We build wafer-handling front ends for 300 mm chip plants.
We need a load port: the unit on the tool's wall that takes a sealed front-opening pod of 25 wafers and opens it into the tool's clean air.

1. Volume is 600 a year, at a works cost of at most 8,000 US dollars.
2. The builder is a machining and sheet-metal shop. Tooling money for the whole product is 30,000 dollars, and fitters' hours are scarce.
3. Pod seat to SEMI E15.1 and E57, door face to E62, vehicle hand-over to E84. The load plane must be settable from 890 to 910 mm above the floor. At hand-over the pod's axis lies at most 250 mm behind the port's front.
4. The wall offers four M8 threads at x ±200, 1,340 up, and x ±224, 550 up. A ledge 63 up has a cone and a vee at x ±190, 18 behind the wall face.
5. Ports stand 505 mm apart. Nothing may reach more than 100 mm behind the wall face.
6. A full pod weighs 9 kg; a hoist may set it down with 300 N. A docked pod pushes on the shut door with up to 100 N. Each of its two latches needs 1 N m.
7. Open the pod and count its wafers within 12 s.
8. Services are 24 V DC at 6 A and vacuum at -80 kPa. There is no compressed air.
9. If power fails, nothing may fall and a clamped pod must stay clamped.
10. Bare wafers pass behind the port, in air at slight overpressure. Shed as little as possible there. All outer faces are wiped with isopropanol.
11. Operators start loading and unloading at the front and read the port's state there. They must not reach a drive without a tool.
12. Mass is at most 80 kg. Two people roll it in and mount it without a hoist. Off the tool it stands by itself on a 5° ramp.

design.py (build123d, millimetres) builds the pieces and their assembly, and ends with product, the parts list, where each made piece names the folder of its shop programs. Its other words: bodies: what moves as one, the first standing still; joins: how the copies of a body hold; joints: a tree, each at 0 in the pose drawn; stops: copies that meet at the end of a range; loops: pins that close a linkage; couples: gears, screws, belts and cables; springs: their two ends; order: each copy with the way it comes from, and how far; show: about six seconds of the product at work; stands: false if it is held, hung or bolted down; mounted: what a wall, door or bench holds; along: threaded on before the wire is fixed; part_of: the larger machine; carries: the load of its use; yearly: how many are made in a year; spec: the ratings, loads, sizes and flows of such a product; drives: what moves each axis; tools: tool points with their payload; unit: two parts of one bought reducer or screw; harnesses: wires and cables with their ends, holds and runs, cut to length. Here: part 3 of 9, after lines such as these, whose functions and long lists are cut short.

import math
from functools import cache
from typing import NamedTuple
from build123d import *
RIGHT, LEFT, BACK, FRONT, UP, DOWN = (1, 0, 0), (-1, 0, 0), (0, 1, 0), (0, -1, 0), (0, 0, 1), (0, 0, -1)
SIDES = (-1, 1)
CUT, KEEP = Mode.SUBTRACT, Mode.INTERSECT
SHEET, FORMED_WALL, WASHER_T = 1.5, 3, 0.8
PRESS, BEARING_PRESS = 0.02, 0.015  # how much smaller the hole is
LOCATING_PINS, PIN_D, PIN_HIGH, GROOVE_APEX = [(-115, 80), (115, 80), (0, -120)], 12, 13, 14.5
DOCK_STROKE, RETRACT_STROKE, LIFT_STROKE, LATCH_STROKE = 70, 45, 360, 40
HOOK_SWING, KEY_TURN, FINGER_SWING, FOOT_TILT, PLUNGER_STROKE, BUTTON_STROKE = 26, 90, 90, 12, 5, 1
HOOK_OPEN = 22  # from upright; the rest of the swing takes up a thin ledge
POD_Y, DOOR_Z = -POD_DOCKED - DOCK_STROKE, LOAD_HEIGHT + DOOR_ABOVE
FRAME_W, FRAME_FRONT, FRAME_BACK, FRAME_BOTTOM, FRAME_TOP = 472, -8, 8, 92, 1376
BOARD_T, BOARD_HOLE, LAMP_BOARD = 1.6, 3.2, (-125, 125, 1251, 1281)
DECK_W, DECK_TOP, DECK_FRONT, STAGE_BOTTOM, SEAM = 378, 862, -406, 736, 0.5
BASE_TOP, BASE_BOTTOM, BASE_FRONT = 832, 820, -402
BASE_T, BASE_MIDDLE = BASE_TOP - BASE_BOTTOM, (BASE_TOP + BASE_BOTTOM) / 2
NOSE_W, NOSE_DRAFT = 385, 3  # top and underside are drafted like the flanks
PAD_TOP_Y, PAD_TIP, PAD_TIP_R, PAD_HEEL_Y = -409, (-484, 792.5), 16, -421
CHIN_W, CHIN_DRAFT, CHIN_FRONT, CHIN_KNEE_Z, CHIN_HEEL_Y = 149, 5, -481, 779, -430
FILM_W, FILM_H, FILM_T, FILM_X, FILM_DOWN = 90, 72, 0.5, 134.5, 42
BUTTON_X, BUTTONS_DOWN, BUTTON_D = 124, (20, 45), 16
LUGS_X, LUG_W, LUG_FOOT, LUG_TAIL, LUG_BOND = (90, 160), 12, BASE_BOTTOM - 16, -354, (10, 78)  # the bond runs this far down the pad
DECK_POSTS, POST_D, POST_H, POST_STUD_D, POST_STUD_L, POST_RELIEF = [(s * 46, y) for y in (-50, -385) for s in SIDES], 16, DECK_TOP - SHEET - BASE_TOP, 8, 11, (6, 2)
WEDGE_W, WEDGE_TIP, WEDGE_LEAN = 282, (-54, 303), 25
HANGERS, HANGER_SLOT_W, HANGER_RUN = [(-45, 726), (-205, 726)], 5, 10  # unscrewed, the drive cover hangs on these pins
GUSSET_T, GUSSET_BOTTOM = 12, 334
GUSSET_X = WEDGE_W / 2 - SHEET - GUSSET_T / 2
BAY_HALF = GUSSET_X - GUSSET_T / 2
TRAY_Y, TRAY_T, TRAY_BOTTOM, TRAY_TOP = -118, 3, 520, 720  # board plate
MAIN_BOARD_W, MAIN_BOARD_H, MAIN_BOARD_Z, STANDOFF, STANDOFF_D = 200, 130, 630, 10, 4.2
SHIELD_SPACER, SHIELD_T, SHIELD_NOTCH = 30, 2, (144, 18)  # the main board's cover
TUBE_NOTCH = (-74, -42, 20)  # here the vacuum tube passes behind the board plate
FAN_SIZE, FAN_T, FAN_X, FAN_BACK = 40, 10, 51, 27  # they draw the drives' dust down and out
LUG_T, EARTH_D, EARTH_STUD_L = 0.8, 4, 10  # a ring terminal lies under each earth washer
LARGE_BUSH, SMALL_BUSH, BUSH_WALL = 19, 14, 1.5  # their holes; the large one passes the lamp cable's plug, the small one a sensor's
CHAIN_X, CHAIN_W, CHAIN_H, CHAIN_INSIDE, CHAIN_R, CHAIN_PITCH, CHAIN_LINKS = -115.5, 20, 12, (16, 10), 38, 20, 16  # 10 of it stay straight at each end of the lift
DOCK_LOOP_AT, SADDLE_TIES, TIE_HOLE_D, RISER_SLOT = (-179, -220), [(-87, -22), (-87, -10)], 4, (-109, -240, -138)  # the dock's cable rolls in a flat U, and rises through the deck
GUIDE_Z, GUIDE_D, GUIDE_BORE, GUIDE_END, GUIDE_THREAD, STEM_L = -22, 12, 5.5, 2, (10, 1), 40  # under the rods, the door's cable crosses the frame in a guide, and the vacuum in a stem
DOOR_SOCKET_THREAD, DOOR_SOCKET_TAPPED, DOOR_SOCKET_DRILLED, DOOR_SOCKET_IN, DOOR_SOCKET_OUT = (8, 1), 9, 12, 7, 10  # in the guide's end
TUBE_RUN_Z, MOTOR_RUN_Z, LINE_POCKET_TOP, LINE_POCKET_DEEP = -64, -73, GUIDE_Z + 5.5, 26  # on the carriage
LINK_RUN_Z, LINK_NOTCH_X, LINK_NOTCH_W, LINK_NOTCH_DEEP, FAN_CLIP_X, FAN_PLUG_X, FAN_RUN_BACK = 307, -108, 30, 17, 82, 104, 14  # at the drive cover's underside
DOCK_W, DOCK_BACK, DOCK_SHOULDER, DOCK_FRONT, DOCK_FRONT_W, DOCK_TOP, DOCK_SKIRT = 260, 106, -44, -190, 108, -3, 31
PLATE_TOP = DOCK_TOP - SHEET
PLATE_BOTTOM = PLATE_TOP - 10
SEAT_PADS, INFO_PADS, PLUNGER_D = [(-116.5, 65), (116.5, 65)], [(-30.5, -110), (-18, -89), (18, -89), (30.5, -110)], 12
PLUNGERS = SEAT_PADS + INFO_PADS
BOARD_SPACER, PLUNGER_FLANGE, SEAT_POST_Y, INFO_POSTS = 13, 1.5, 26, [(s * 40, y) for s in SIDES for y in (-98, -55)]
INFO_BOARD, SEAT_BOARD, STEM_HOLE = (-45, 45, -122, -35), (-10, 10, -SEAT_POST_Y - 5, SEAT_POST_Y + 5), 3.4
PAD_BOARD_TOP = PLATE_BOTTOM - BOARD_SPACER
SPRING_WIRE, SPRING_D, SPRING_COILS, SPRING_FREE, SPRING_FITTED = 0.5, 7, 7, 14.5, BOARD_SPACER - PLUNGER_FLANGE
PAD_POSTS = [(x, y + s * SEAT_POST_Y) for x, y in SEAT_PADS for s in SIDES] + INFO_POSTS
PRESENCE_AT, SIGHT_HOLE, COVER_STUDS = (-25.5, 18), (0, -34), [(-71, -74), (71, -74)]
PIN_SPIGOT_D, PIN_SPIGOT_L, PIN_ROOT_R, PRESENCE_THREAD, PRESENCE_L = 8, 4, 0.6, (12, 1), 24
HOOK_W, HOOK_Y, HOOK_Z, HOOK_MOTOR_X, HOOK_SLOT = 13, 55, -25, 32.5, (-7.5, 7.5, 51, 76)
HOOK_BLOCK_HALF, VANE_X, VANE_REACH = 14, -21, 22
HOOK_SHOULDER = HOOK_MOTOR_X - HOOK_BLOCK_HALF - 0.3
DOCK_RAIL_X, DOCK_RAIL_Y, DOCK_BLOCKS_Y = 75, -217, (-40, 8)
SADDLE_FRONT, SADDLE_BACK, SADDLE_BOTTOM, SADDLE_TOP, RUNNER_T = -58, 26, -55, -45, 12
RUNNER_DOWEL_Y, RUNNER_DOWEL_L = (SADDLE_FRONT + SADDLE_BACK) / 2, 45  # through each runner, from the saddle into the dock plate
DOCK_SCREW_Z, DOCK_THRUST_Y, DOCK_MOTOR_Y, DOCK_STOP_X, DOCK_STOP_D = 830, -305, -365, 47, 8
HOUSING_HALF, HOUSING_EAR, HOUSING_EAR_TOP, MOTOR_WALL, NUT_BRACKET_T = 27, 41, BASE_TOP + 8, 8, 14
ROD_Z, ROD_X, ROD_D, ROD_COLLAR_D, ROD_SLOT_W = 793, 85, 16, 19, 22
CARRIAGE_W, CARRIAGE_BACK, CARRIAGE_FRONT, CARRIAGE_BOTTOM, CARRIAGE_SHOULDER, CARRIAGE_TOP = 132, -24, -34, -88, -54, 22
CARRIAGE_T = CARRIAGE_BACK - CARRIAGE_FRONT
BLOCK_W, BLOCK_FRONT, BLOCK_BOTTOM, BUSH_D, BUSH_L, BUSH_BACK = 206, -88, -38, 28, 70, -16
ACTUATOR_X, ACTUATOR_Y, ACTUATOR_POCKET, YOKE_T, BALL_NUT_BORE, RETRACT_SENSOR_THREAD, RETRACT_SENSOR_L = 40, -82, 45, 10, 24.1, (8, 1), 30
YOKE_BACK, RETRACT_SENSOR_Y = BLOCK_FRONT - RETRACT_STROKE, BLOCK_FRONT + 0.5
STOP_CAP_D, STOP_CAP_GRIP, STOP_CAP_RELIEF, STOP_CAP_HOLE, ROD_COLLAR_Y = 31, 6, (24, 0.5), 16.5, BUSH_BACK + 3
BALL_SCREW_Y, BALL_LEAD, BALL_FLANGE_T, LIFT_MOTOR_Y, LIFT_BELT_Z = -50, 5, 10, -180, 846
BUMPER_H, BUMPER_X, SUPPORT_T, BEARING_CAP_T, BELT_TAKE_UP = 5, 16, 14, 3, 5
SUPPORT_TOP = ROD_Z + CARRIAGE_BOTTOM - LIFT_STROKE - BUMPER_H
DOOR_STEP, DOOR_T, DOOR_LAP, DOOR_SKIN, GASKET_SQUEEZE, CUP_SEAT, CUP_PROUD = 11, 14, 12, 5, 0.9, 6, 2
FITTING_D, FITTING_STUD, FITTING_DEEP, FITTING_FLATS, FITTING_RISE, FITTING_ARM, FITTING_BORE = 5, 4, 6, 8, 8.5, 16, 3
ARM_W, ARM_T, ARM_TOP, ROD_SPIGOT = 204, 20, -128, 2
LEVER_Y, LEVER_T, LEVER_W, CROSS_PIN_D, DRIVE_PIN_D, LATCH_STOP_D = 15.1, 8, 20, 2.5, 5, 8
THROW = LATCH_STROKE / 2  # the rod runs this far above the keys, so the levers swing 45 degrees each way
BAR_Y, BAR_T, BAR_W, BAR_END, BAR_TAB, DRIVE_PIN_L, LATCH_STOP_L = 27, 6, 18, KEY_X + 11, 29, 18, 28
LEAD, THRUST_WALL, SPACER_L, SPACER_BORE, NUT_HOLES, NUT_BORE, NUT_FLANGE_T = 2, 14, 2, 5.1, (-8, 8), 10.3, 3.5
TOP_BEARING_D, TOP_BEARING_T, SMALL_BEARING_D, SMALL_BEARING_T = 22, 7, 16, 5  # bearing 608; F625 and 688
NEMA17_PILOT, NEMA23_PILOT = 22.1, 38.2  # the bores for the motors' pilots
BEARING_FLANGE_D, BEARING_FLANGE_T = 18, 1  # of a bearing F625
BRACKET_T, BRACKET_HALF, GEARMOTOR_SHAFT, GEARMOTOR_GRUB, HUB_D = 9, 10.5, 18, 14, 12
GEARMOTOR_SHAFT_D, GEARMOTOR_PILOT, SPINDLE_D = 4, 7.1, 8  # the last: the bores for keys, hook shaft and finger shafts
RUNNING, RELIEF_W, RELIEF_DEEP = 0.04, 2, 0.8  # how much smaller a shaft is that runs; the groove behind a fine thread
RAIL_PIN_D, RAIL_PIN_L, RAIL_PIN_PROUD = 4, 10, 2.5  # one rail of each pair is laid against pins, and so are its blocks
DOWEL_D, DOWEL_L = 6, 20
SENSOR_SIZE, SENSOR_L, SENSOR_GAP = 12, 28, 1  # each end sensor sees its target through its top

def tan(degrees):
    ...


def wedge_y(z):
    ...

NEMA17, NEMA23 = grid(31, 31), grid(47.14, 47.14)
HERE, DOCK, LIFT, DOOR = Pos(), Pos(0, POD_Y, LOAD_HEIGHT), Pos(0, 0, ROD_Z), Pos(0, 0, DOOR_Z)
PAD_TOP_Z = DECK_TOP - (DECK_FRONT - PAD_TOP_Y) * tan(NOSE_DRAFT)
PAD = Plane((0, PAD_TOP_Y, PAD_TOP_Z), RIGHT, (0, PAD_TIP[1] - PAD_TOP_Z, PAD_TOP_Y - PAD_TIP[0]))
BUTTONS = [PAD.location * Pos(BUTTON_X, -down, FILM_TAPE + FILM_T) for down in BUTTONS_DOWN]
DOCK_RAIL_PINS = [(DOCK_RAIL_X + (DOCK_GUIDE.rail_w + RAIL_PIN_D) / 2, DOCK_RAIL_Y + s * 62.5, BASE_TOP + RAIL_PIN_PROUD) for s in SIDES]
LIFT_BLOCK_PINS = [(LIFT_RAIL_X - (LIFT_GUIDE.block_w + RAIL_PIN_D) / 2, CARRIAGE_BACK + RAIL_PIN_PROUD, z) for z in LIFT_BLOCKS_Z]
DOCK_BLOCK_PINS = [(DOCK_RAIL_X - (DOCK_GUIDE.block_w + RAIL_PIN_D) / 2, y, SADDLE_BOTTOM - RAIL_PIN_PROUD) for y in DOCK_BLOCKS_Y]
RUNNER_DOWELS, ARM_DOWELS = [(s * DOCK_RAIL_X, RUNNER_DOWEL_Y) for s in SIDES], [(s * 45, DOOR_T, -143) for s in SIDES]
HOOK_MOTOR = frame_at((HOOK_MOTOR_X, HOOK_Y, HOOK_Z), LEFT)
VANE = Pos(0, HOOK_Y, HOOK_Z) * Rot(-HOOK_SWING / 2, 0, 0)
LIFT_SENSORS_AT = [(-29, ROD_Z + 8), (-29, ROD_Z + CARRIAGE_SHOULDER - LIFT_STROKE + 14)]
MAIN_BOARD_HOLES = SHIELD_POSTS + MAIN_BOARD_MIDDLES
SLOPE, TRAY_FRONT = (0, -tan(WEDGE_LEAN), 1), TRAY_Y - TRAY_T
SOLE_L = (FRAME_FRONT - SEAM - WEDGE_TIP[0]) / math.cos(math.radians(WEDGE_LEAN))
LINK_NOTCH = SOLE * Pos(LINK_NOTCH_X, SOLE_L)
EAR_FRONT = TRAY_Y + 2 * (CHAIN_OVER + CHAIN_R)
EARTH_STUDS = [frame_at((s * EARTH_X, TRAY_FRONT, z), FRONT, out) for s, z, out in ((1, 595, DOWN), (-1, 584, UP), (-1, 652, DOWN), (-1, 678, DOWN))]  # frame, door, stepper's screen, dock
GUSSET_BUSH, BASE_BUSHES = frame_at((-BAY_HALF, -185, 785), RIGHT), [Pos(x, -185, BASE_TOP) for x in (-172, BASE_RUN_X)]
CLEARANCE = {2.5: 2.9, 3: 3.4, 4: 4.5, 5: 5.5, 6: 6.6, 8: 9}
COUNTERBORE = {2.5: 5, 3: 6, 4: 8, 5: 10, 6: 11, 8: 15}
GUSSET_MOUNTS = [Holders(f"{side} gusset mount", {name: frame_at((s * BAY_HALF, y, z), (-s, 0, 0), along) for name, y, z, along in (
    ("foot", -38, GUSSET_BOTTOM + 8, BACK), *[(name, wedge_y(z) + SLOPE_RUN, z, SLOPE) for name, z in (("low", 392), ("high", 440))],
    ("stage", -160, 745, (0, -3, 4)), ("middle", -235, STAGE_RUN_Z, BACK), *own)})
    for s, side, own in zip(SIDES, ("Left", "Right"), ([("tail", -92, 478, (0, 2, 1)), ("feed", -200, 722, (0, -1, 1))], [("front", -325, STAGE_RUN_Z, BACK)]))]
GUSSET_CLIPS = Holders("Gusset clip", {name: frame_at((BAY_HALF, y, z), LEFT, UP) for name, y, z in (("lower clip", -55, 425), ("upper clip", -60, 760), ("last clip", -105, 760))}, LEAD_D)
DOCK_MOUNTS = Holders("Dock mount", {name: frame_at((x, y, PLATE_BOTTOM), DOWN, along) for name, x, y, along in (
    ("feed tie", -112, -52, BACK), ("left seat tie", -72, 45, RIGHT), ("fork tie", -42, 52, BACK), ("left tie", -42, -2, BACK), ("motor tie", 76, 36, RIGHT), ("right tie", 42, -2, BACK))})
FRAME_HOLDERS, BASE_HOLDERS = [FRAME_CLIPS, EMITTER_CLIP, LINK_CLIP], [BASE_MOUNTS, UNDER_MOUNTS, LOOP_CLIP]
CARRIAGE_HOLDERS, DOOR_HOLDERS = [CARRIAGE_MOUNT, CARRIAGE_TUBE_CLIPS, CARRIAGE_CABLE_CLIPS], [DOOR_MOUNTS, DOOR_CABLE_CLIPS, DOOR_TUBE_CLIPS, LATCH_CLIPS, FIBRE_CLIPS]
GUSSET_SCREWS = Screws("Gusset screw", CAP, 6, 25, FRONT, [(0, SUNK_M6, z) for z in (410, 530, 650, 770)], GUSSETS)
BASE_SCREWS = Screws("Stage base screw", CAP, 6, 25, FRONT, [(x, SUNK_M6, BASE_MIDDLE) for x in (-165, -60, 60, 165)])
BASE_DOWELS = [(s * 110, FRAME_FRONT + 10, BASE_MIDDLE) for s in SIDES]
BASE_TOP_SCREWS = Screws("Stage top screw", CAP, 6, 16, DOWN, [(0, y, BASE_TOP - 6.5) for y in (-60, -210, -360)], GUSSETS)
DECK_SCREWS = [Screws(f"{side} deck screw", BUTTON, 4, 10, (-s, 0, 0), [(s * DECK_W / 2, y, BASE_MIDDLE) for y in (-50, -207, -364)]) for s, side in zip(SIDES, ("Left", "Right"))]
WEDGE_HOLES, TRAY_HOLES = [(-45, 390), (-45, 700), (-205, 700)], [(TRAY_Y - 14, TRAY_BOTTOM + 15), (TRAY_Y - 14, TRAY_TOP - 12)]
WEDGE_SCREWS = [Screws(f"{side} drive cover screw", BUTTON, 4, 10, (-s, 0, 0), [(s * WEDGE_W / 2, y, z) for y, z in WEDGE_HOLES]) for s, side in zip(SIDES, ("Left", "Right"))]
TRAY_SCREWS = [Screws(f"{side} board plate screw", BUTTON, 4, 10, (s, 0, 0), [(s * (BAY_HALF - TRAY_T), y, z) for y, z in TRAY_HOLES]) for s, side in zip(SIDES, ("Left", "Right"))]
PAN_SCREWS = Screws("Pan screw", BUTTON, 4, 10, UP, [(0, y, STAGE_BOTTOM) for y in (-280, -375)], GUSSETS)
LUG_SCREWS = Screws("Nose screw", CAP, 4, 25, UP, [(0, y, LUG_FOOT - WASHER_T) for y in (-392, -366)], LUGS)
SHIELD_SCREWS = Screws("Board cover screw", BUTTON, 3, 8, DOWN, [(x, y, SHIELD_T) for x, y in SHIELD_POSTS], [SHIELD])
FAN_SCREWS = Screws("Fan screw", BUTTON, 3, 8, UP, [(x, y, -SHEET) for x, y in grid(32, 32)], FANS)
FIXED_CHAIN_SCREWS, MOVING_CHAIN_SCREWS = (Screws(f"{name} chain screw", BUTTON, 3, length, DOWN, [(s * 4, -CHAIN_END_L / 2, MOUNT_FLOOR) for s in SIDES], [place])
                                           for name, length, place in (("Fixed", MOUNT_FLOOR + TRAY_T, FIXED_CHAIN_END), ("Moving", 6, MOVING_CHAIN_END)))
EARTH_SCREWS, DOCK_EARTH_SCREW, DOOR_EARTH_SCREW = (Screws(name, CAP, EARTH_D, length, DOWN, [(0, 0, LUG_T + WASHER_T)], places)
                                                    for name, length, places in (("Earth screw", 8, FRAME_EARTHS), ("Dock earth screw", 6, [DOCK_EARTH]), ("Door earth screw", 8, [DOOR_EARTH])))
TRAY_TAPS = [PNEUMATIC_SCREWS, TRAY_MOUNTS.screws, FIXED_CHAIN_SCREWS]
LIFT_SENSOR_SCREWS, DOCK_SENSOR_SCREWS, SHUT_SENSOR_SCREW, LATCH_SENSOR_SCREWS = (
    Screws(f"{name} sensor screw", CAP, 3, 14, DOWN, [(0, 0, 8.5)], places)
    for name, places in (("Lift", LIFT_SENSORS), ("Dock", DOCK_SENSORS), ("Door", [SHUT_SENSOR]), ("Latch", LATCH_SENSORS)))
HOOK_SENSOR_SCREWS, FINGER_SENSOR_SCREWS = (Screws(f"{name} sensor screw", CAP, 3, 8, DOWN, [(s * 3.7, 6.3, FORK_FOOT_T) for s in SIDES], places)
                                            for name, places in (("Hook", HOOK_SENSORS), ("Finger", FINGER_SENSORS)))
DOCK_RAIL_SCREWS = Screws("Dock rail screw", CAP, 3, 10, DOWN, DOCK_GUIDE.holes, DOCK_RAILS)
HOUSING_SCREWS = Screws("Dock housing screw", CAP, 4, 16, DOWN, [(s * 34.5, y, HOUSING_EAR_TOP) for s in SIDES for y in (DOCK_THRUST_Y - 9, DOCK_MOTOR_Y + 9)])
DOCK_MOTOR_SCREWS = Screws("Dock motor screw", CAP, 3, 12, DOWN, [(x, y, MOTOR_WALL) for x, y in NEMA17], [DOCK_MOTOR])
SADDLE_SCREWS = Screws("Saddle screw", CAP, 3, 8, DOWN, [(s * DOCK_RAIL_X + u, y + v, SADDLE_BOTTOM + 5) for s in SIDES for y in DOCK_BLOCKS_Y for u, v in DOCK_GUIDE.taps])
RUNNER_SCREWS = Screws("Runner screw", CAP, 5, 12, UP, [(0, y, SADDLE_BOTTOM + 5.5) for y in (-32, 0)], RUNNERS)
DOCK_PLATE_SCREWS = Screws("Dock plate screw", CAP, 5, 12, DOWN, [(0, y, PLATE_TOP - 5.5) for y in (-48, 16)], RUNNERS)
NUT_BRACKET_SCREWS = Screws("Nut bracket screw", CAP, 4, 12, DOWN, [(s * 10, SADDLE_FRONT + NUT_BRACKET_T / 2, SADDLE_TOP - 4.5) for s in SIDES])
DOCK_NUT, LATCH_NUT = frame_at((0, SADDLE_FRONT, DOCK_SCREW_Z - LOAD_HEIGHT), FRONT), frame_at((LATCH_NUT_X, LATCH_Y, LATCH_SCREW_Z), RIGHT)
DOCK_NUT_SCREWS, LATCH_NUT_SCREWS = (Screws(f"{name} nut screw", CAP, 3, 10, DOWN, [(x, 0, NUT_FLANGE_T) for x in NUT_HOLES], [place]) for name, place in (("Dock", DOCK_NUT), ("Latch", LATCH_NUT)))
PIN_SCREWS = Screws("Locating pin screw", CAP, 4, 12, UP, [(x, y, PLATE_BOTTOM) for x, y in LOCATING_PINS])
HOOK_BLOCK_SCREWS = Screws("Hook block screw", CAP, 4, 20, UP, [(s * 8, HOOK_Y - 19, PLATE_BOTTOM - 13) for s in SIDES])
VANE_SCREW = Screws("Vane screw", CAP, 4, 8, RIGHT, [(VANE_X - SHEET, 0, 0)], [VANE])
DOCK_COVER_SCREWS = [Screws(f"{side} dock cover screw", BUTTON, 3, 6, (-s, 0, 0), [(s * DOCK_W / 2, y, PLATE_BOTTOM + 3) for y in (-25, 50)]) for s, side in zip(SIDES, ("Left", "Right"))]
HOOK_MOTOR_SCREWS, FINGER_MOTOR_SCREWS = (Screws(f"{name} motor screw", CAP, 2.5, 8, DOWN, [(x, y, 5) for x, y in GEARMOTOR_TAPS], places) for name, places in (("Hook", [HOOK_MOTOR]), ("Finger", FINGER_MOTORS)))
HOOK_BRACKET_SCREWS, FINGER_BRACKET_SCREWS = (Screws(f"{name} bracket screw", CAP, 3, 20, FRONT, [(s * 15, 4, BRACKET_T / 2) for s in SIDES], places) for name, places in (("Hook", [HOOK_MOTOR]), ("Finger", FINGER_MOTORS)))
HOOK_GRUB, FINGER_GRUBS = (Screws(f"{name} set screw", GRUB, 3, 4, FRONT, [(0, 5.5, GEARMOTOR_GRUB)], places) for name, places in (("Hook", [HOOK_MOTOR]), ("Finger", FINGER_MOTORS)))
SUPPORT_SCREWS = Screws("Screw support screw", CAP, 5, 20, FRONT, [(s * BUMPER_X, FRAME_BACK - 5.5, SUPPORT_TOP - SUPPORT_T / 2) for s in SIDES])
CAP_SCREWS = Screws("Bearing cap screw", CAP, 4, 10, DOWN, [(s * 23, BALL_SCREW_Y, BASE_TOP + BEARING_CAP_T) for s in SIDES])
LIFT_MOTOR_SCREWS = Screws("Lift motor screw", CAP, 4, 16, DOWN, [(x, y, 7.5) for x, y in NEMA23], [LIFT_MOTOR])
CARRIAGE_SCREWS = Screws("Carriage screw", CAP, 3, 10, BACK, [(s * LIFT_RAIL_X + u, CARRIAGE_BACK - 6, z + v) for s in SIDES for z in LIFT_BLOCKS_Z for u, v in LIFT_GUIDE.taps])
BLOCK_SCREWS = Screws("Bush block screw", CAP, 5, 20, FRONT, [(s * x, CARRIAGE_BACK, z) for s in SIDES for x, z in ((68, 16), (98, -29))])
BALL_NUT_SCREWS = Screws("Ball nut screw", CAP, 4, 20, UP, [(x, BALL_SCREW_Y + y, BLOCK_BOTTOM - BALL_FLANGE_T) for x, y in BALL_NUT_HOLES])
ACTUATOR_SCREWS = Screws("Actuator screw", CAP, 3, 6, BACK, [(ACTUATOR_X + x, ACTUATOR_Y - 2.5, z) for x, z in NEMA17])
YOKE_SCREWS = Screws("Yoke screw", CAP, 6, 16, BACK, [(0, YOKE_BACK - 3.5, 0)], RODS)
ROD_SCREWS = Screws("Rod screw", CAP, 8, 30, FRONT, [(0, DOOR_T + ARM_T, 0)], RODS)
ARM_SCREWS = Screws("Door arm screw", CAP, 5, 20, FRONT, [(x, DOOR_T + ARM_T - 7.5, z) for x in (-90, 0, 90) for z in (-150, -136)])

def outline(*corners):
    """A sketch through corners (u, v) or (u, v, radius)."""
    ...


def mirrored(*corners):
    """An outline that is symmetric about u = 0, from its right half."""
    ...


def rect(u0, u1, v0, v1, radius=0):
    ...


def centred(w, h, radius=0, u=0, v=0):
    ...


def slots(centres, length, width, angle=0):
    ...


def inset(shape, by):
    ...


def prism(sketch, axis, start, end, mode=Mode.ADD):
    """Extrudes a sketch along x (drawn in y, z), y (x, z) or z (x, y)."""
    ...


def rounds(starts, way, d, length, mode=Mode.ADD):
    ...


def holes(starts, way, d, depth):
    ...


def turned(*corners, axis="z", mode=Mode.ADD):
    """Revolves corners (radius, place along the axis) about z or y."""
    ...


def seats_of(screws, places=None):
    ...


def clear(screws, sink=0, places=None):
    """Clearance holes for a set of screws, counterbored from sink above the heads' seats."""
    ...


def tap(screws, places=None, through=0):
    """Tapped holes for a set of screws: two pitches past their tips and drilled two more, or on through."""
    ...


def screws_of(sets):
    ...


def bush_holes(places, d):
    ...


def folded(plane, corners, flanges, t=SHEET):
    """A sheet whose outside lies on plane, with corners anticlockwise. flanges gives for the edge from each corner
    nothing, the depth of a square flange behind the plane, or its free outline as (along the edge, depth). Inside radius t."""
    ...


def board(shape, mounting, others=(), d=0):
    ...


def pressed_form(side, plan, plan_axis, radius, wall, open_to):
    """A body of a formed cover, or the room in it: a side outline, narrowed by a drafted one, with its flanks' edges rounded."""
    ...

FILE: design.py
# Stage

def make_gusset():
    """Carries the stage, inside the drive cover."""
    half, low, sill = GUSSET_T / 2, GUSSET_BOTTOM, STAGE_BOTTOM + SHEET
    with BuildPart() as piece:
        prism(outline((FRAME_FRONT, low), (FRAME_FRONT, BASE_BOTTOM), (BASE_FRONT + 7, BASE_BOTTOM), (BASE_FRONT + 7, sill), (wedge_y(sill) + 14, sill, 8), (wedge_y(low) + 14, low, 5)), "x", -half, half)
        prism(slots([(-300, 783)], 110, 36), "x", -half, half, CUT)
        bush_holes([Pos(GUSSET_X, 0, 0) * GUSSET_BUSH], LARGE_BUSH)
        for screws in screws_of([*GUSSET_MOUNTS, GUSSET_CLIPS]):
            holes([(-half, seat.position.Y, seat.position.Z) for seat in seats_of(screws)], RIGHT, screws.d, GUSSET_T)
        holes([(-half, y, z) for y, z in WEDGE_HOLES + TRAY_HOLES], RIGHT, 4, GUSSET_T)
        holes([(-half, y, z) for y, z in LIFT_SENSORS_AT], RIGHT, 3, GUSSET_T)
        holes([(-half, y, z) for y, z in HANGERS], RIGHT, RAIL_PIN_D - PRESS, GUSSET_T)
        for screws in (GUSSET_SCREWS, BASE_TOP_SCREWS, PAN_SCREWS):
            tap(screws, [HERE])
    return piece.part


DOCK_STOPS = [(-DOCK_STOP_X, y, BASE_BOTTOM + 2) for y in (POD_Y + SADDLE_FRONT - DOCK_STOP_D / 2, POD_Y + SADDLE_BACK + DOCK_STROKE + DOCK_STOP_D / 2)]


def make_stage_base():
    """Carries the dock's rails and drive, the lift motor and the ball screw's fixed bearing."""
    half = DECK_W / 2 - SHEET
    with BuildPart() as piece:
        prism(rect(-half, half, BASE_FRONT, FRAME_FRONT), "z", BASE_BOTTOM, BASE_TOP)
        prism(mirrored((HOUSING_HALF + 1, BASE_FRONT - 1), (HOUSING_HALF + 1, DOCK_THRUST_Y + 4, 4.5), (17, DOCK_THRUST_Y + 4), (17, POD_Y + SADDLE_FRONT + DOCK_STROKE + 18, 4.5)),
              "z", BASE_BOTTOM, BASE_TOP, CUT)  # dock drive
        prism(centred(40, 52, 8.5, BUTTON_X - 4, BASE_FRONT), "z", BASE_BOTTOM, BASE_TOP, CUT)  # the buttons' leads
        # The lift motor slides in slots to tension its belt, guided by its NEMA 23 pilot
        bolts = [(x, LIFT_MOTOR_Y + y) for x, y in NEMA23]
        for centres, d, floor in (([(0, LIFT_MOTOR_Y)], NEMA23_PILOT, 0), (bolts, CLEARANCE[4], 0), (bolts, COUNTERBORE[4], LIFT_MOTOR_SCREWS.seats[0][2])):
            prism(slots(centres, d + BELT_TAKE_UP, d, 90), "z", BASE_BOTTOM + floor, BASE_TOP, CUT)
        holes([(0, BALL_SCREW_Y, BASE_TOP)], DOWN, TOP_BEARING_D - BEARING_PRESS, TOP_BEARING_T)  # bearing 608
        holes([(0, BALL_SCREW_Y, BASE_TOP)], DOWN, 18, BASE_T)
        bush_holes(BASE_BUSHES, LARGE_BUSH)
        holes([(x, y, BASE_TOP) for x, y in DECK_POSTS], DOWN, POST_STUD_D, BASE_T)
        holes([(x, y, BASE_TOP) for x, y, _ in DOCK_STOPS], DOWN, DOCK_STOP_D - PRESS, BASE_T)
        holes(DOCK_RAIL_PINS, DOWN, RAIL_PIN_D - PRESS, RAIL_PIN_PROUD + BASE_T)
        holes(BASE_DOWELS, FRONT, DOWEL_D - PRESS, DOWEL_L + 2)
        clear(BASE_TOP_SCREWS, 7)
        for screws in (BASE_SCREWS, *DECK_SCREWS, *screws_of(BASE_HOLDERS)):
            tap(screws)
        for screws in (DOCK_RAIL_SCREWS, HOUSING_SCREWS, CAP_SCREWS, LUG_SCREWS, DOCK_SENSOR_SCREWS):
            tap(screws, through=8)
    return piece.part


def make_deck():
    """Mirror-polished."""
    half, deep = DECK_W / 2, DECK_TOP - STAGE_BOTTOM
    with BuildPart() as piece:
        folded(Plane.XY.offset(DECK_TOP), [(-half, DECK_FRONT + SEAM), (half, DECK_FRONT + SEAM), (half, FRAME_FRONT - SEAM), (-half, FRAME_FRONT - SEAM)], [None, deep, None, deep])
        for s in SIDES:  # the dock cover hides the slots of the runners and their cable all through the stroke
            x0, x1 = sorted((s * (DOCK_RAIL_X - 16), s * (DOCK_RAIL_X + 8)))
            prism(rect(x0, x1, POD_Y + SADDLE_FRONT - 2, POD_Y + SADDLE_BACK + DOCK_STROKE + 2, 3), "z", DECK_TOP - SHEET, DECK_TOP, CUT)
        prism(rect(RISER_SLOT[0], -DOCK_RAIL_X, *RISER_SLOT[1:], 3), "z", DECK_TOP - SHEET, DECK_TOP, CUT)
        for screws in DECK_SCREWS:
            clear(screws)
    return piece.part


def make_deck_post():
    """Props the deck beside the ball screw's end and at its front edge."""
    r, stud, neck, groove = POST_D / 2, POST_STUD_D / 2, POST_RELIEF[0] / 2, -POST_RELIEF[1]
    with BuildPart() as piece:
        turned((0, -POST_STUD_L), (stud - 1, -POST_STUD_L), (stud, 1 - POST_STUD_L), (stud, groove), (neck, groove), (neck, 0), (r, 0), (r, POST_H, 1.5), (0, POST_H))
    return piece.part


def make_pan():
    """Shuts the stage from below."""
    half = DECK_W / 2 - SHEET - SEAM
    with BuildPart() as piece:
        folded(Plane((0, 0, STAGE_BOTTOM), LEFT, DOWN), [(-half, DECK_FRONT + SEAM), (half, DECK_FRONT + SEAM), (half, FRAME_FRONT - SEAM), (-half, FRAME_FRONT - SEAM)], [15, 15, None, 15])
        prism(rect(-WEDGE_W / 2 + 1, WEDGE_W / 2 - 1, wedge_y(STAGE_BOTTOM) + 3, FRAME_BACK, 2), "z", STAGE_BOTTOM, STAGE_BOTTOM + SHEET, CUT)
        for y, _ in HANGERS:  # it passes the hanger pins
            prism(centred(WEDGE_W + 3, HANGER_SLOT_W + 1, 1, v=y), "z", STAGE_BOTTOM, STAGE_BOTTOM + SHEET, CUT)
        clear(PAN_SCREWS)
    return piece.part


def make_drive_cover():
    """A plain, mirror-polished wedge."""
    lean = math.radians(WEDGE_LEAN)
    face = Plane((0, *WEDGE_TIP), RIGHT, (0, -math.cos(lean), -math.sin(lean)))
    half, wall_y, top = WEDGE_W / 2, FRAME_FRONT - SEAM, STAGE_BOTTOM - SEAM
    long, sole = (top - WEDGE_TIP[1]) / math.cos(lean) - 2 * SHEET * math.tan(lean), SOLE_L
    corner = face.to_local_coords(Vector(0, wall_y, top))
    side = [(2 * SHEET + 0.5, 2.5 * SHEET), (SHEET + 0.2, 2.5 * SHEET), (SHEET + 0.2, sole + SHEET * math.tan(lean)), (corner.Y, -corner.Z)]
    with BuildPart() as piece:
        folded(face, [(-half, 0), (half, 0), (half, long), (-half, long)], [sole, side, None, [(long - u, deep) for u, deep in reversed(side)]])
        # The fans' air and the transceiver's cable pass through the underside
        under = Plane(face.origin, RIGHT, face.y_dir)
        for across, length in ((4.5, 32), (13.5, 20)):
            extrude(under * slots([(s * FAN_X + side * across, FAN_BACK) for s in SIDES for side in SIDES], length, 6.5, 90), SHEET, mode=CUT)
        extrude(LINK_NOTCH * centred(LINK_NOTCH_W, 2 * LINK_NOTCH_DEEP, 6), -SHEET, mode=CUT)
        # Bayonet slots: the cover sinks onto its pins, and comes off when it is lifted, drawn forward and lowered
        r, mouth = HANGER_SLOT_W / 2, top - HANGERS[0][1] + 1
        bayonet = outline((-r, -r, 2), (HANGER_RUN + r, -r, 2), (HANGER_RUN + r, mouth), (HANGER_RUN - r, mouth), (HANGER_RUN - r, r, 1), (r, r, 0.5), (r, r + 2, 1), (-r, r + 2, 1))
        for hanger in HANGERS:
            prism(Pos(*hanger) * bayonet, "x", -half, half, CUT)
        clear(FAN_SCREWS)
        for screws in WEDGE_SCREWS:
            clear(screws)
    return piece.part

def nose_top(y):
    return DECK_TOP - (DECK_FRONT - y) * tan(NOSE_DRAFT)


def nose_form(wall):
    """Two sloping pads with a round tip, and a square chin between them over the dock motor."""
    rear, far = DECK_FRONT + 20, CHIN_FRONT - 20

    def bottom(y):
        return STAGE_BOTTOM + DECK_TOP - nose_top(y)

    def plan(width, draft):
        return mirrored(*[(width / 2 + (y - DECK_FRONT) * tan(draft), y) for y in (far, rear + 10)])

    pads = outline((rear, nose_top(rear)), (PAD_TOP_Y, PAD_TOP_Z, 6), (*PAD_TIP, PAD_TIP_R), (PAD_HEEL_Y, bottom(PAD_HEEL_Y), 6), (rear, bottom(rear)))
    chin = outline((rear, nose_top(rear)), (CHIN_FRONT, nose_top(CHIN_FRONT), 4.5), (CHIN_FRONT, CHIN_KNEE_Z, 6), (CHIN_HEEL_Y, bottom(CHIN_HEEL_Y), 6), (rear, bottom(rear)))
    with BuildPart() as form:
        add(pressed_form(pads, plan(NOSE_W, NOSE_DRAFT), "z", 5, wall, BACK))
        add(pressed_form(chin, plan(CHIN_W, CHIN_DRAFT), "z", 4, wall, BACK))
    return form.part


def make_nose():
    with BuildPart() as piece:
        add(nose_form(0))
        add(nose_form(FORMED_WALL), mode=CUT)
        split(bisect_by=Plane.XZ.offset(-DECK_FRONT))
        holes([button.position for button in BUTTONS], -PAD.z_dir, BUTTON_D + 0.2, FORMED_WALL + 2)
    return piece.part


def make_nose_lug():
    """A rib bonded under a pad of the nose, and screwed to the stage base from below. A lean of 300 N puts 40 MPa in its tail."""
    top, toe = (PAD.from_local_coords((0, -down, -FORMED_WALL)) for down in LUG_BOND)
    with BuildPart() as piece:
        prism(outline((LUG_TAIL, LUG_FOOT), (LUG_TAIL, BASE_BOTTOM), (DECK_FRONT, BASE_BOTTOM, 3.5), (DECK_FRONT, top.Z), (top.Y, top.Z), (toe.Y, toe.Z), (toe.Y, LUG_FOOT)), "x", -LUG_W / 2, LUG_W / 2)
        clear(LUG_SCREWS, places=[HERE])
    return piece.part


def make_pad_film():
    with BuildPart() as piece:
        prism(centred(FILM_W, FILM_H, 3), "z", 0, FILM_T)
    return piece.part


def make_button_film():
    with BuildPart() as piece:
        add(make_pad_film())
        holes([(BUTTON_X - FILM_X, FILM_DOWN - down, 0) for down in BUTTONS_DOWN], UP, BUTTON_D + 0.2, FILM_T)
    return piece.part


def make_board_plate():
    """Carries the main board and the vacuum valve, and shields them from the lift."""
    left, right, deep = TUBE_NOTCH
    with BuildPart() as piece:
        folded(Plane((0, TRAY_Y, 0), LEFT, BACK), [(-BAY_HALF, TRAY_BOTTOM), (BAY_HALF, TRAY_BOTTOM), (BAY_HALF, TRAY_TOP), (-BAY_HALF, TRAY_TOP)], [None, 22, None, 22], TRAY_T)
        holes([(x, TRAY_Y, MAIN_BOARD_Z + z) for x, z in MAIN_BOARD_HOLES], FRONT, STANDOFF_D, TRAY_T)
        holes([stud.position for stud in EARTH_STUDS], BACK, EARTH_D, TRAY_T)
        prism(rect(left, right, TRAY_BOTTOM - deep, TRAY_BOTTOM + deep, 4), "y", TRAY_FRONT, TRAY_Y, CUT)
        for screws in TRAY_TAPS:
            tap(screws)
        for screws in TRAY_SCREWS:
            clear(screws)
    return piece.part


def make_board_cover():
    """Clear, so that the board's lamps can be read."""
    half, top, (notch_w, notch_h) = MAIN_BOARD_W / 2, MAIN_BOARD_H / 2, SHIELD_NOTCH
    with BuildPart() as piece:
        prism(mirrored((half, -top, 4), (half, top, 4), (notch_w / 2, top, 4), (notch_w / 2, top - notch_h, 6)), "z", 0, SHIELD_T)
        clear(SHIELD_SCREWS, places=[HERE])
    return piece.part


# Dock

DOCK_CORNERS = [(-DOCK_FRONT_W / 2, DOCK_FRONT), (DOCK_FRONT_W / 2, DOCK_FRONT), (DOCK_W / 2, DOCK_SHOULDER), (DOCK_W / 2, DOCK_BACK), (-DOCK_W / 2, DOCK_BACK), (-DOCK_W / 2, DOCK_SHOULDER)]


def thrust_seats(start, way):
    """One bore for two bearings F625, whose flanges lie sunk in its ends."""
    holes([start], way, SMALL_BEARING_D - BEARING_PRESS, THRUST_WALL)
    holes([start, Vector(start) + Vector(way) * (THRUST_WALL - BEARING_FLANGE_T)], way, BEARING_FLANGE_D + 1, BEARING_FLANGE_T)


def make_dock_drive_housing():
    """Holds the motor in line with the lead screw's two bearings."""
    low, high = DOCK_SCREW_Z - 21, DOCK_SCREW_Z + 21
    with BuildPart() as piece:
        prism(mirrored((HOUSING_HALF, low), (HOUSING_HALF, BASE_TOP), (HOUSING_EAR, BASE_TOP), (HOUSING_EAR, HOUSING_EAR_TOP), (HOUSING_HALF, HOUSING_EAR_TOP), (HOUSING_HALF, high)),
              "y", DOCK_MOTOR_Y, DOCK_THRUST_Y)
        prism(rect(-23.5, 23.5, DOCK_MOTOR_Y + MOTOR_WALL, DOCK_THRUST_Y - THRUST_WALL, 5), "z", low, high, CUT)
        thrust_seats((0, DOCK_THRUST_Y, DOCK_SCREW_Z), FRONT)
        holes([(0, DOCK_MOTOR_Y, DOCK_SCREW_Z)], BACK, NEMA17_PILOT, MOTOR_WALL)
        holes([(x, DOCK_THRUST_Y, DOCK_SCREW_Z + z) for x, z in NEMA17], FRONT, 6, THRUST_WALL)  # for the key
        clear(DOCK_MOTOR_SCREWS)
        clear(HOUSING_SCREWS)
    return piece.part


def make_saddle():
    """Rides on the four guide blocks, under the deck."""
    half = DOCK_RAIL_X + 16
    with BuildPart() as piece:
        prism(mirrored((half, SADDLE_FRONT, 3), (half, SADDLE_BACK, 3), (32, SADDLE_BACK, 3), (32, SADDLE_FRONT + 26, 8)), "z", SADDLE_BOTTOM, SADDLE_TOP)
        for screws in (SADDLE_SCREWS, RUNNER_SCREWS, NUT_BRACKET_SCREWS):
            clear(screws, 6)
        holes([(x, y, SADDLE_BOTTOM) for x, y in RUNNER_DOWELS], UP, DOWEL_D, RUNNER_DOWEL_L)
        holes(DOCK_BLOCK_PINS, UP, RAIL_PIN_D - PRESS, 2 * RAIL_PIN_L)
        holes([(x, y, SADDLE_BOTTOM) for x, y in SADDLE_TIES], UP, TIE_HOLE_D, SADDLE_TOP - SADDLE_BOTTOM)  # two ties hold the dock's cable to its edge
    return piece.part


def make_runner():
    """Reaches through the deck, from the saddle to the dock plate."""
    with BuildPart() as piece:
        prism(rect(-RUNNER_T / 2, RUNNER_T / 2, SADDLE_FRONT, SADDLE_BACK, 2), "z", SADDLE_TOP, PLATE_BOTTOM)
        holes([(0, RUNNER_DOWEL_Y, SADDLE_TOP)], UP, DOWEL_D - PRESS, RUNNER_DOWEL_L)
        tap(RUNNER_SCREWS, [HERE])
        tap(DOCK_PLATE_SCREWS, [HERE])
    return piece.part


def make_nut_bracket():
    """Hangs the lead nut under the saddle."""
    with BuildPart() as piece:
        prism(rect(-15, 15, DOCK_NUT.position.Z - 12, SADDLE_BOTTOM), "y", SADDLE_FRONT, SADDLE_FRONT + NUT_BRACKET_T)
        holes([DOCK_NUT.position], BACK, NUT_BORE, NUT_BRACKET_T)
        tap(DOCK_NUT_SCREWS, through=8)
        tap(NUT_BRACKET_SCREWS)
    return piece.part


def make_dock_plate():
    def top(points):
        return [(x, y, PLATE_TOP) for x, y in points]

    thick = PLATE_TOP - PLATE_BOTTOM
    with BuildPart() as piece:
        # The cover's two screwed skirts lie on the plate; the other four stand clear
        prism(inset(mirrored((DOCK_FRONT_W / 2, DOCK_FRONT + 2 * SEAM, 6), (DOCK_W / 2, DOCK_SHOULDER + 2 * SEAM, 6), (DOCK_W / 2, DOCK_BACK - SEAM, 6)), SHEET), "z", PLATE_BOTTOM, PLATE_TOP)
        chamfer(piece.faces().sort_by(Axis.Z)[-1].edges(), SHEET)
        holes(top(LOCATING_PINS), DOWN, PIN_SPIGOT_D, PIN_SPIGOT_L + 0.5)  # SEMI E57
        holes(top(LOCATING_PINS), DOWN, PIN_SPIGOT_D + 1.5, PIN_ROOT_R + 0.2)
        holes(top(PLUNGERS), DOWN, PLUNGER_D, thick)
        holes(top([PRESENCE_AT]), DOWN, PRESENCE_THREAD[0], thick)
        holes(top([SIGHT_HOLE]), DOWN, 7, thick)
        holes(top(COVER_STUDS), DOWN, 3.2, thick)
        holes(top(PAD_POSTS), DOWN, 3, thick)
        holes(top(RUNNER_DOWELS), DOWN, DOWEL_D, thick)
        prism(rect(*HOOK_SLOT, 2.5), "z", PLATE_BOTTOM, PLATE_TOP, CUT)
        clear(PIN_SCREWS)
        clear(DOCK_PLATE_SCREWS, 6)
        tap(HOOK_BLOCK_SCREWS, through=5)
        tap(HOOK_BRACKET_SCREWS, through=5)
        for screws in (*DOCK_COVER_SCREWS, DOCK_MOUNTS.screws, HOOK_SENSOR_SCREWS, DOCK_EARTH_SCREW):
            tap(screws)
    return piece.part


def make_dock_cover():
    """Mirror-polished, with a skirt all round."""
    with BuildPart() as piece:
        folded(Plane.XY.offset(DOCK_TOP), DOCK_CORNERS, [DOCK_SKIRT] * len(DOCK_CORNERS))
        for points, d in ((LOCATING_PINS, PIN_D + 0.6), (PLUNGERS, PLUNGER_D + 0.6), ([PRESENCE_AT], 16.6), ([SIGHT_HOLE], 7), (COVER_STUDS, 3)):
            holes([(x, y, DOCK_TOP) for x, y in points], DOWN, d, SHEET)
        prism(rect(*HOOK_SLOT, 2), "z", PLATE_TOP, DOCK_TOP, CUT)
        for screws in DOCK_COVER_SCREWS:
            clear(screws)
    return piece.part


def make_locating_pin():
    """SEMI E57: bears at 45 degrees in the pod's groove."""
    r, tip = PIN_D / 2, (GROOVE_APEX - PIN_HIGH) / (math.sqrt(2) - 1)
    with BuildPart() as piece:
        with BuildSketch(Plane.XZ):
            add(outline((-r, PLATE_TOP), (r, PLATE_TOP), (r, GROOVE_APEX - r, 6), (0, GROOVE_APEX, tip), (-r, GROOVE_APEX - r, 6)))
            split(bisect_by=Plane.YZ)
        revolve()
        rounds([(0, 0, PLATE_TOP)], DOWN, PIN_SPIGOT_D - 0.02, PIN_SPIGOT_L)
        fillet(piece.edges().filter_by(GeomType.CIRCLE).filter_by_position(Axis.Z, PLATE_TOP - 0.1, PLATE_TOP + 0.1).sort_by(SortBy.RADIUS)[0], PIN_ROOT_R)
        tap(PIN_SCREWS._replace(seats=[(0, 0, PLATE_BOTTOM)]))
    return piece.part


def make_plunger():
    """The pod's pad presses its stem down through the board, into a light barrier."""
    r, flange, shoulder, end = PLUNGER_D / 2 - 0.1, PLATE_BOTTOM - PLUNGER_FLANGE, PAD_BOARD_TOP + PLUNGER_STROKE, PAD_BOARD_TOP - BOARD_T
    with BuildPart() as piece:
        turned((0, PLUNGER_STROKE), (1.2, PLUNGER_STROKE, 1), (r, DOCK_TOP), (r, PLATE_BOTTOM), (7, PLATE_BOTTOM), (7, flange), (2.75, flange), (2.75, shoulder), (1.5, shoulder), (1.5, end), (0, end))
    return piece.part


def make_plunger_spring():
    return ring(SPRING_D, SPRING_D - 2 * SPRING_WIRE, SPRING_FITTED)


def make_seat_board():
    return board(rect(*SEAT_BOARD, 2), [(0, s * SEAT_POST_Y) for s in SIDES], [(0, 0)], STEM_HOLE)


def make_info_board():
    return board(rect(*INFO_BOARD, 2), INFO_POSTS, INFO_PADS, STEM_HOLE)


def make_hook():
    """Its nose swings 8 over the ledge of the pod's front retaining recess (SEMI E47.1), and its tip comes down on it as on a ramp of 15 degrees.
    The motor stops on its torque, which clamps a ledge 7.5 to 8.5 high with 20 N or more; the ramp is under the angle of friction, so a pull on the pod can't open it."""
    with BuildPart() as piece:
        prism(outline((-8, -8, 7), (8, -8, 7), (8, 12), (7, 38, 3), (-10, 36.5, 1.5), (-10, 32.9, 1), (1, 34, 2.5), (0, 12, 4), (-8, 5, 4)), "x", -HOOK_W / 2, HOOK_W / 2)
        holes([(-HOOK_W / 2, 0, 0)], RIGHT, SPINDLE_D, HOOK_W)
        holes([(0, -8, 0)], BACK, CROSS_PIN_D, 16)
    return piece.part


def gearmotor_shaft(shoulder, end):
    """A shaft whose hub takes a gearmotor's shaft and a set screw on its flat. Along the motor's axis, from its face."""
    r, mouth = (SPINDLE_D - RUNNING) / 2, BRACKET_T + 0.5
    turned((0, mouth), (HUB_D / 2, mouth), (HUB_D / 2, shoulder), (r, shoulder), (r, end - 0.5), (r - 0.5, end), (0, end))
    holes([(0, 0, 0)], UP, GEARMOTOR_SHAFT_D, GEARMOTOR_SHAFT + 1)
    holes([(0, -HUB_D / 2, GEARMOTOR_GRUB)], BACK, HOOK_GRUB.d, HUB_D)


def make_hook_shaft():
    """Pinned to the hook."""
    across = Vector(RIGHT).rotate(Axis.Z, HOOK_OPEN)
    with BuildPart() as piece:
        gearmotor_shaft(HOOK_SHOULDER, HOOK_MOTOR_X - VANE_X)
        holes([Vector(0, 0, HOOK_MOTOR_X) - across * 5], across, CROSS_PIN_D - PRESS, 10)
        tap(VANE_SCREW, [HOOK_MOTOR.inverse() * VANE])
    return piece.part


def make_hook_vane():
    """One arm breaks a light barrier in the last 3 degrees of opening, the other over the 8 degrees in which the hook clamps. It is set there, and held by its screw."""
    tip = VANE_REACH + 4
    with BuildPart() as piece:
        prism(outline((-tip, -6, 1), (tip, -6, 1), (tip, -1, 0.5), (5.5, -1, 2), (5.5, 5.5, 4), (-5.5, 5.5, 4), (-5.5, -3, 2), (-tip, -3, 0.5)), "x", VANE_X - SHEET, VANE_X)
        clear(VANE_SCREW, places=[HERE])
    return piece.part


def make_hook_block():
    """Its two cheeks bear the hook's shaft."""
    half, gap = HOOK_BLOCK_HALF, HOOK_W / 2 + 0.2
    with BuildPart() as piece:
        prism(mirrored((half, HOOK_Y - 25, 2), (half, HOOK_Y + 10, 2), (gap, HOOK_Y + 10), (gap, HOOK_Y - 13, 3.5)), "z", HOOK_Z - 9, PLATE_BOTTOM)
        holes([(-half, HOOK_Y, HOOK_Z)], RIGHT, SPINDLE_D, 2 * half)
        clear(HOOK_BLOCK_SCREWS, 8)
    return piece.part


def make_motor_bracket():
    """For the gearmotors of hook and fingers."""
    with BuildPart() as piece:
        prism(centred(40, 2 * BRACKET_HALF), "z", 0, BRACKET_T)
        holes([(0, 0, 0)], UP, GEARMOTOR_PILOT, BRACKET_T)
        clear(HOOK_MOTOR_SCREWS, 5, [HERE])
        clear(HOOK_BRACKET_SCREWS, 8, [HERE])
    return piece.part


# Lift and retraction

def make_screw_support():
    with BuildPart() as piece:
        prism(mirrored((12, BALL_SCREW_Y - 11, 4), (25, BALL_SCREW_Y + 10, 4), (25, FRAME_FRONT)), "z", SUPPORT_TOP - SUPPORT_T, SUPPORT_TOP)
        holes([(0, BALL_SCREW_Y, SUPPORT_TOP)], DOWN, SMALL_BEARING_D - BEARING_PRESS, SMALL_BEARING_T)  # bearing 688
        holes([(0, BALL_SCREW_Y, SUPPORT_TOP)], DOWN, 13, SUPPORT_T)
        tap(SUPPORT_SCREWS)
    return piece.part


def make_bearing_cap():
    with BuildPart() as piece:
        prism(centred(60, 32, 6, v=BALL_SCREW_Y), "z", BASE_TOP, BASE_TOP + BEARING_CAP_T)
        holes([(0, BALL_SCREW_Y, BASE_TOP)], UP, 18, BEARING_CAP_T)
        clear(CAP_SCREWS)
    return piece.part


def make_carriage():
    """Its left ear carries the energy chain's end; the end sensors see its right edge."""
    half, ear, flag = CARRIAGE_W / 2, CHAIN_X - CHAIN_W / 2, BAY_HALF - SENSOR_SIZE - SENSOR_GAP
    with BuildPart() as piece:
        prism(outline((-half, CARRIAGE_BOTTOM, 3), (half, CARRIAGE_BOTTOM, 3), (half, CARRIAGE_SHOULDER, 9), (flag, CARRIAGE_SHOULDER, 3), (flag, CARRIAGE_TOP, 3),
                      (ear, CARRIAGE_TOP, 3), (ear, CARRIAGE_SHOULDER, 3), (-half, CARRIAGE_SHOULDER, 9)), "y", CARRIAGE_FRONT, CARRIAGE_BACK)
        prism(rect(ear, -BLOCK_W / 2, CARRIAGE_SHOULDER, CARRIAGE_TOP), "y", CARRIAGE_FRONT, EAR_FRONT, CUT)
        holes([(s * ROD_X, CARRIAGE_FRONT, 0) for s in SIDES], BACK, BUSH_D, CARRIAGE_T)  # the ball bushes locate the bush block
        holes(LIFT_BLOCK_PINS, FRONT, RAIL_PIN_D - PRESS, 2 * RAIL_PIN_L)
        for s, d in zip(SIDES, (GUIDE_THREAD[0], FITTING_D)):
            holes([(s * ROD_X, CARRIAGE_FRONT, GUIDE_Z)], BACK, d, CARRIAGE_T)
        holes([(ACTUATOR_X, CARRIAGE_FRONT, 0)], BACK, 8, CARRIAGE_T)
        clear(CARRIAGE_SCREWS, 4)
        clear(BLOCK_SCREWS)
        for screws in (MOVING_CHAIN_SCREWS, *screws_of(CARRIAGE_HOLDERS)):
            tap(screws)
    return piece.part


def make_line_guide():
    """Carries the door's socket, and holds its cable clear of the frame's slot."""
    stud, r, bore, groove = GUIDE_THREAD[0] / 2, GUIDE_D / 2, GUIDE_BORE / 2, CARRIAGE_BACK - RELIEF_W
    size, pitch = DOOR_SOCKET_THREAD
    with BuildPart() as piece:
        turned((bore + 1, CARRIAGE_FRONT), (stud - 0.7, CARRIAGE_FRONT), (stud, CARRIAGE_FRONT + 0.7), (stud, groove), (stud - RELIEF_DEEP, groove), (stud - RELIEF_DEEP, CARRIAGE_BACK),
               (r, CARRIAGE_BACK), (r, GUIDE_END, 0.5), (bore, GUIDE_END), (bore, CARRIAGE_FRONT + 1), axis="y")
        for d, depth in ((size, DOOR_SOCKET_TAPPED), (size - pitch, DOOR_SOCKET_DRILLED)):
            holes([(0, GUIDE_END, 0)], FRONT, d, depth)
    return piece.part


def make_bush_block():
    with BuildPart() as piece:
        prism(rect(-BLOCK_W / 2, BLOCK_W / 2, BLOCK_BOTTOM, CARRIAGE_TOP, 3), "y", BLOCK_FRONT, CARRIAGE_FRONT)
        for s in SIDES:  # pockets for the actuator and the sensor
            prism(centred(ACTUATOR_POCKET, 2 * ACTUATOR_POCKET, 8.5, s * ACTUATOR_X, ACTUATOR_POCKET / 2), "y", ACTUATOR_Y, CARRIAGE_FRONT, CUT)
        holes([(s * ROD_X, BUSH_BACK, 0) for s in SIDES], FRONT, BUSH_D - BEARING_PRESS, BUSH_L)  # their shoulders take the thrust of the shutting door
        holes([(s * ROD_X, BLOCK_FRONT, 0) for s in SIDES], BACK, ROD_D + 4, BUSH_L)
        holes([(0, BALL_SCREW_Y, BLOCK_BOTTOM)], UP, BALL_NUT_BORE, CARRIAGE_TOP - BLOCK_BOTTOM)
        holes([(ACTUATOR_X, BLOCK_FRONT, 0)], BACK, NEMA17_PILOT, 6)
        holes([(-ACTUATOR_X, BLOCK_FRONT, 0)], BACK, RETRACT_SENSOR_THREAD[0], 6)
        prism(slots([(s * ACTUATOR_X, CARRIAGE_FRONT) for s in SIDES], 26, 12, 90), "z", BLOCK_BOTTOM, 0, CUT)  # their leads
        prism(slots([(s * ROD_X, CARRIAGE_FRONT) for s in SIDES], 2 * LINE_POCKET_DEEP, 12, 90), "z", BLOCK_BOTTOM, LINE_POCKET_TOP, CUT)  # the door's lines
        clear(ACTUATOR_SCREWS, 4)
        tap(BLOCK_SCREWS)
        tap(BALL_NUT_SCREWS)
    return piece.part


def make_guide_rod():
    """Ground to g6 for the ball bush. Its collar meets the stop cap when the door is shut."""
    r, collar, end = (ROD_D - 0.01) / 2, ROD_COLLAR_D / 2 - 0.02, DOOR_T + ROD_SPIGOT
    with BuildPart() as piece:
        turned((0, YOKE_BACK), (r - 0.5, YOKE_BACK), (r, YOKE_BACK + 1.5), (r, ROD_COLLAR_Y), (collar, ROD_COLLAR_Y), (collar, end - 0.5), (collar - 0.5, end), (0, end), axis="y")
        tap(YOKE_SCREWS, [HERE])
        tap(ROD_SCREWS, [HERE])
    return piece.part


def make_stop_cap():
    """Pressed over the ball bush's end, it leads the shutting door's thrust into the steel sleeve, clear of wiper and cage."""
    r, bore, hole, relief, mouth, floor = STOP_CAP_D / 2, (BUSH_D - PRESS) / 2, STOP_CAP_HOLE / 2, STOP_CAP_RELIEF[0] / 2, BUSH_BACK - STOP_CAP_GRIP, BUSH_BACK + STOP_CAP_RELIEF[1]
    with BuildPart() as piece:
        turned((bore + 0.4, mouth), (r, mouth), (r, ROD_COLLAR_Y), (hole, ROD_COLLAR_Y), (hole, floor), (relief, floor), (relief, BUSH_BACK), (bore, BUSH_BACK), (bore, mouth + 1), axis="y")
    return piece.part


def make_yoke():
    with BuildPart() as piece:
        prism(slots([(0, 0)], 2 * ROD_X + 24, 24), "y", YOKE_BACK - YOKE_T, YOKE_BACK)
        holes([(ACTUATOR_X, YOKE_BACK, 0)], FRONT, CLEARANCE[4], YOKE_T)
        clear(YOKE_SCREWS, 7)
    return piece.part



LATCH_STOPS = [(s * (BAR_END + THROW + LATCH_STOP_D / 2), DOOR_T - 8, THROW) for s in (1, -1)]


def make_door_arm():
    """Under a pod's 100 N the door's top edge gives 0.6, less than the gasket's squeeze."""
    rods = [(s * ROD_X, DOOR_T, ROD_Z - DOOR_Z) for s in SIDES]
    with BuildPart() as piece:
        prism(rect(-ARM_W / 2, ARM_W / 2, ROD_Z - DOOR_Z - 13, ARM_TOP, 6), "y", DOOR_T, DOOR_T + ARM_T)
        holes(ARM_DOWELS, BACK, DOWEL_D, ARM_T)
        holes(rods, BACK, ROD_COLLAR_D, ROD_SPIGOT)
        holes(rods, BACK, CLEARANCE[8], ARM_T)
        clear(ARM_SCREWS, 8)
    return piece.part
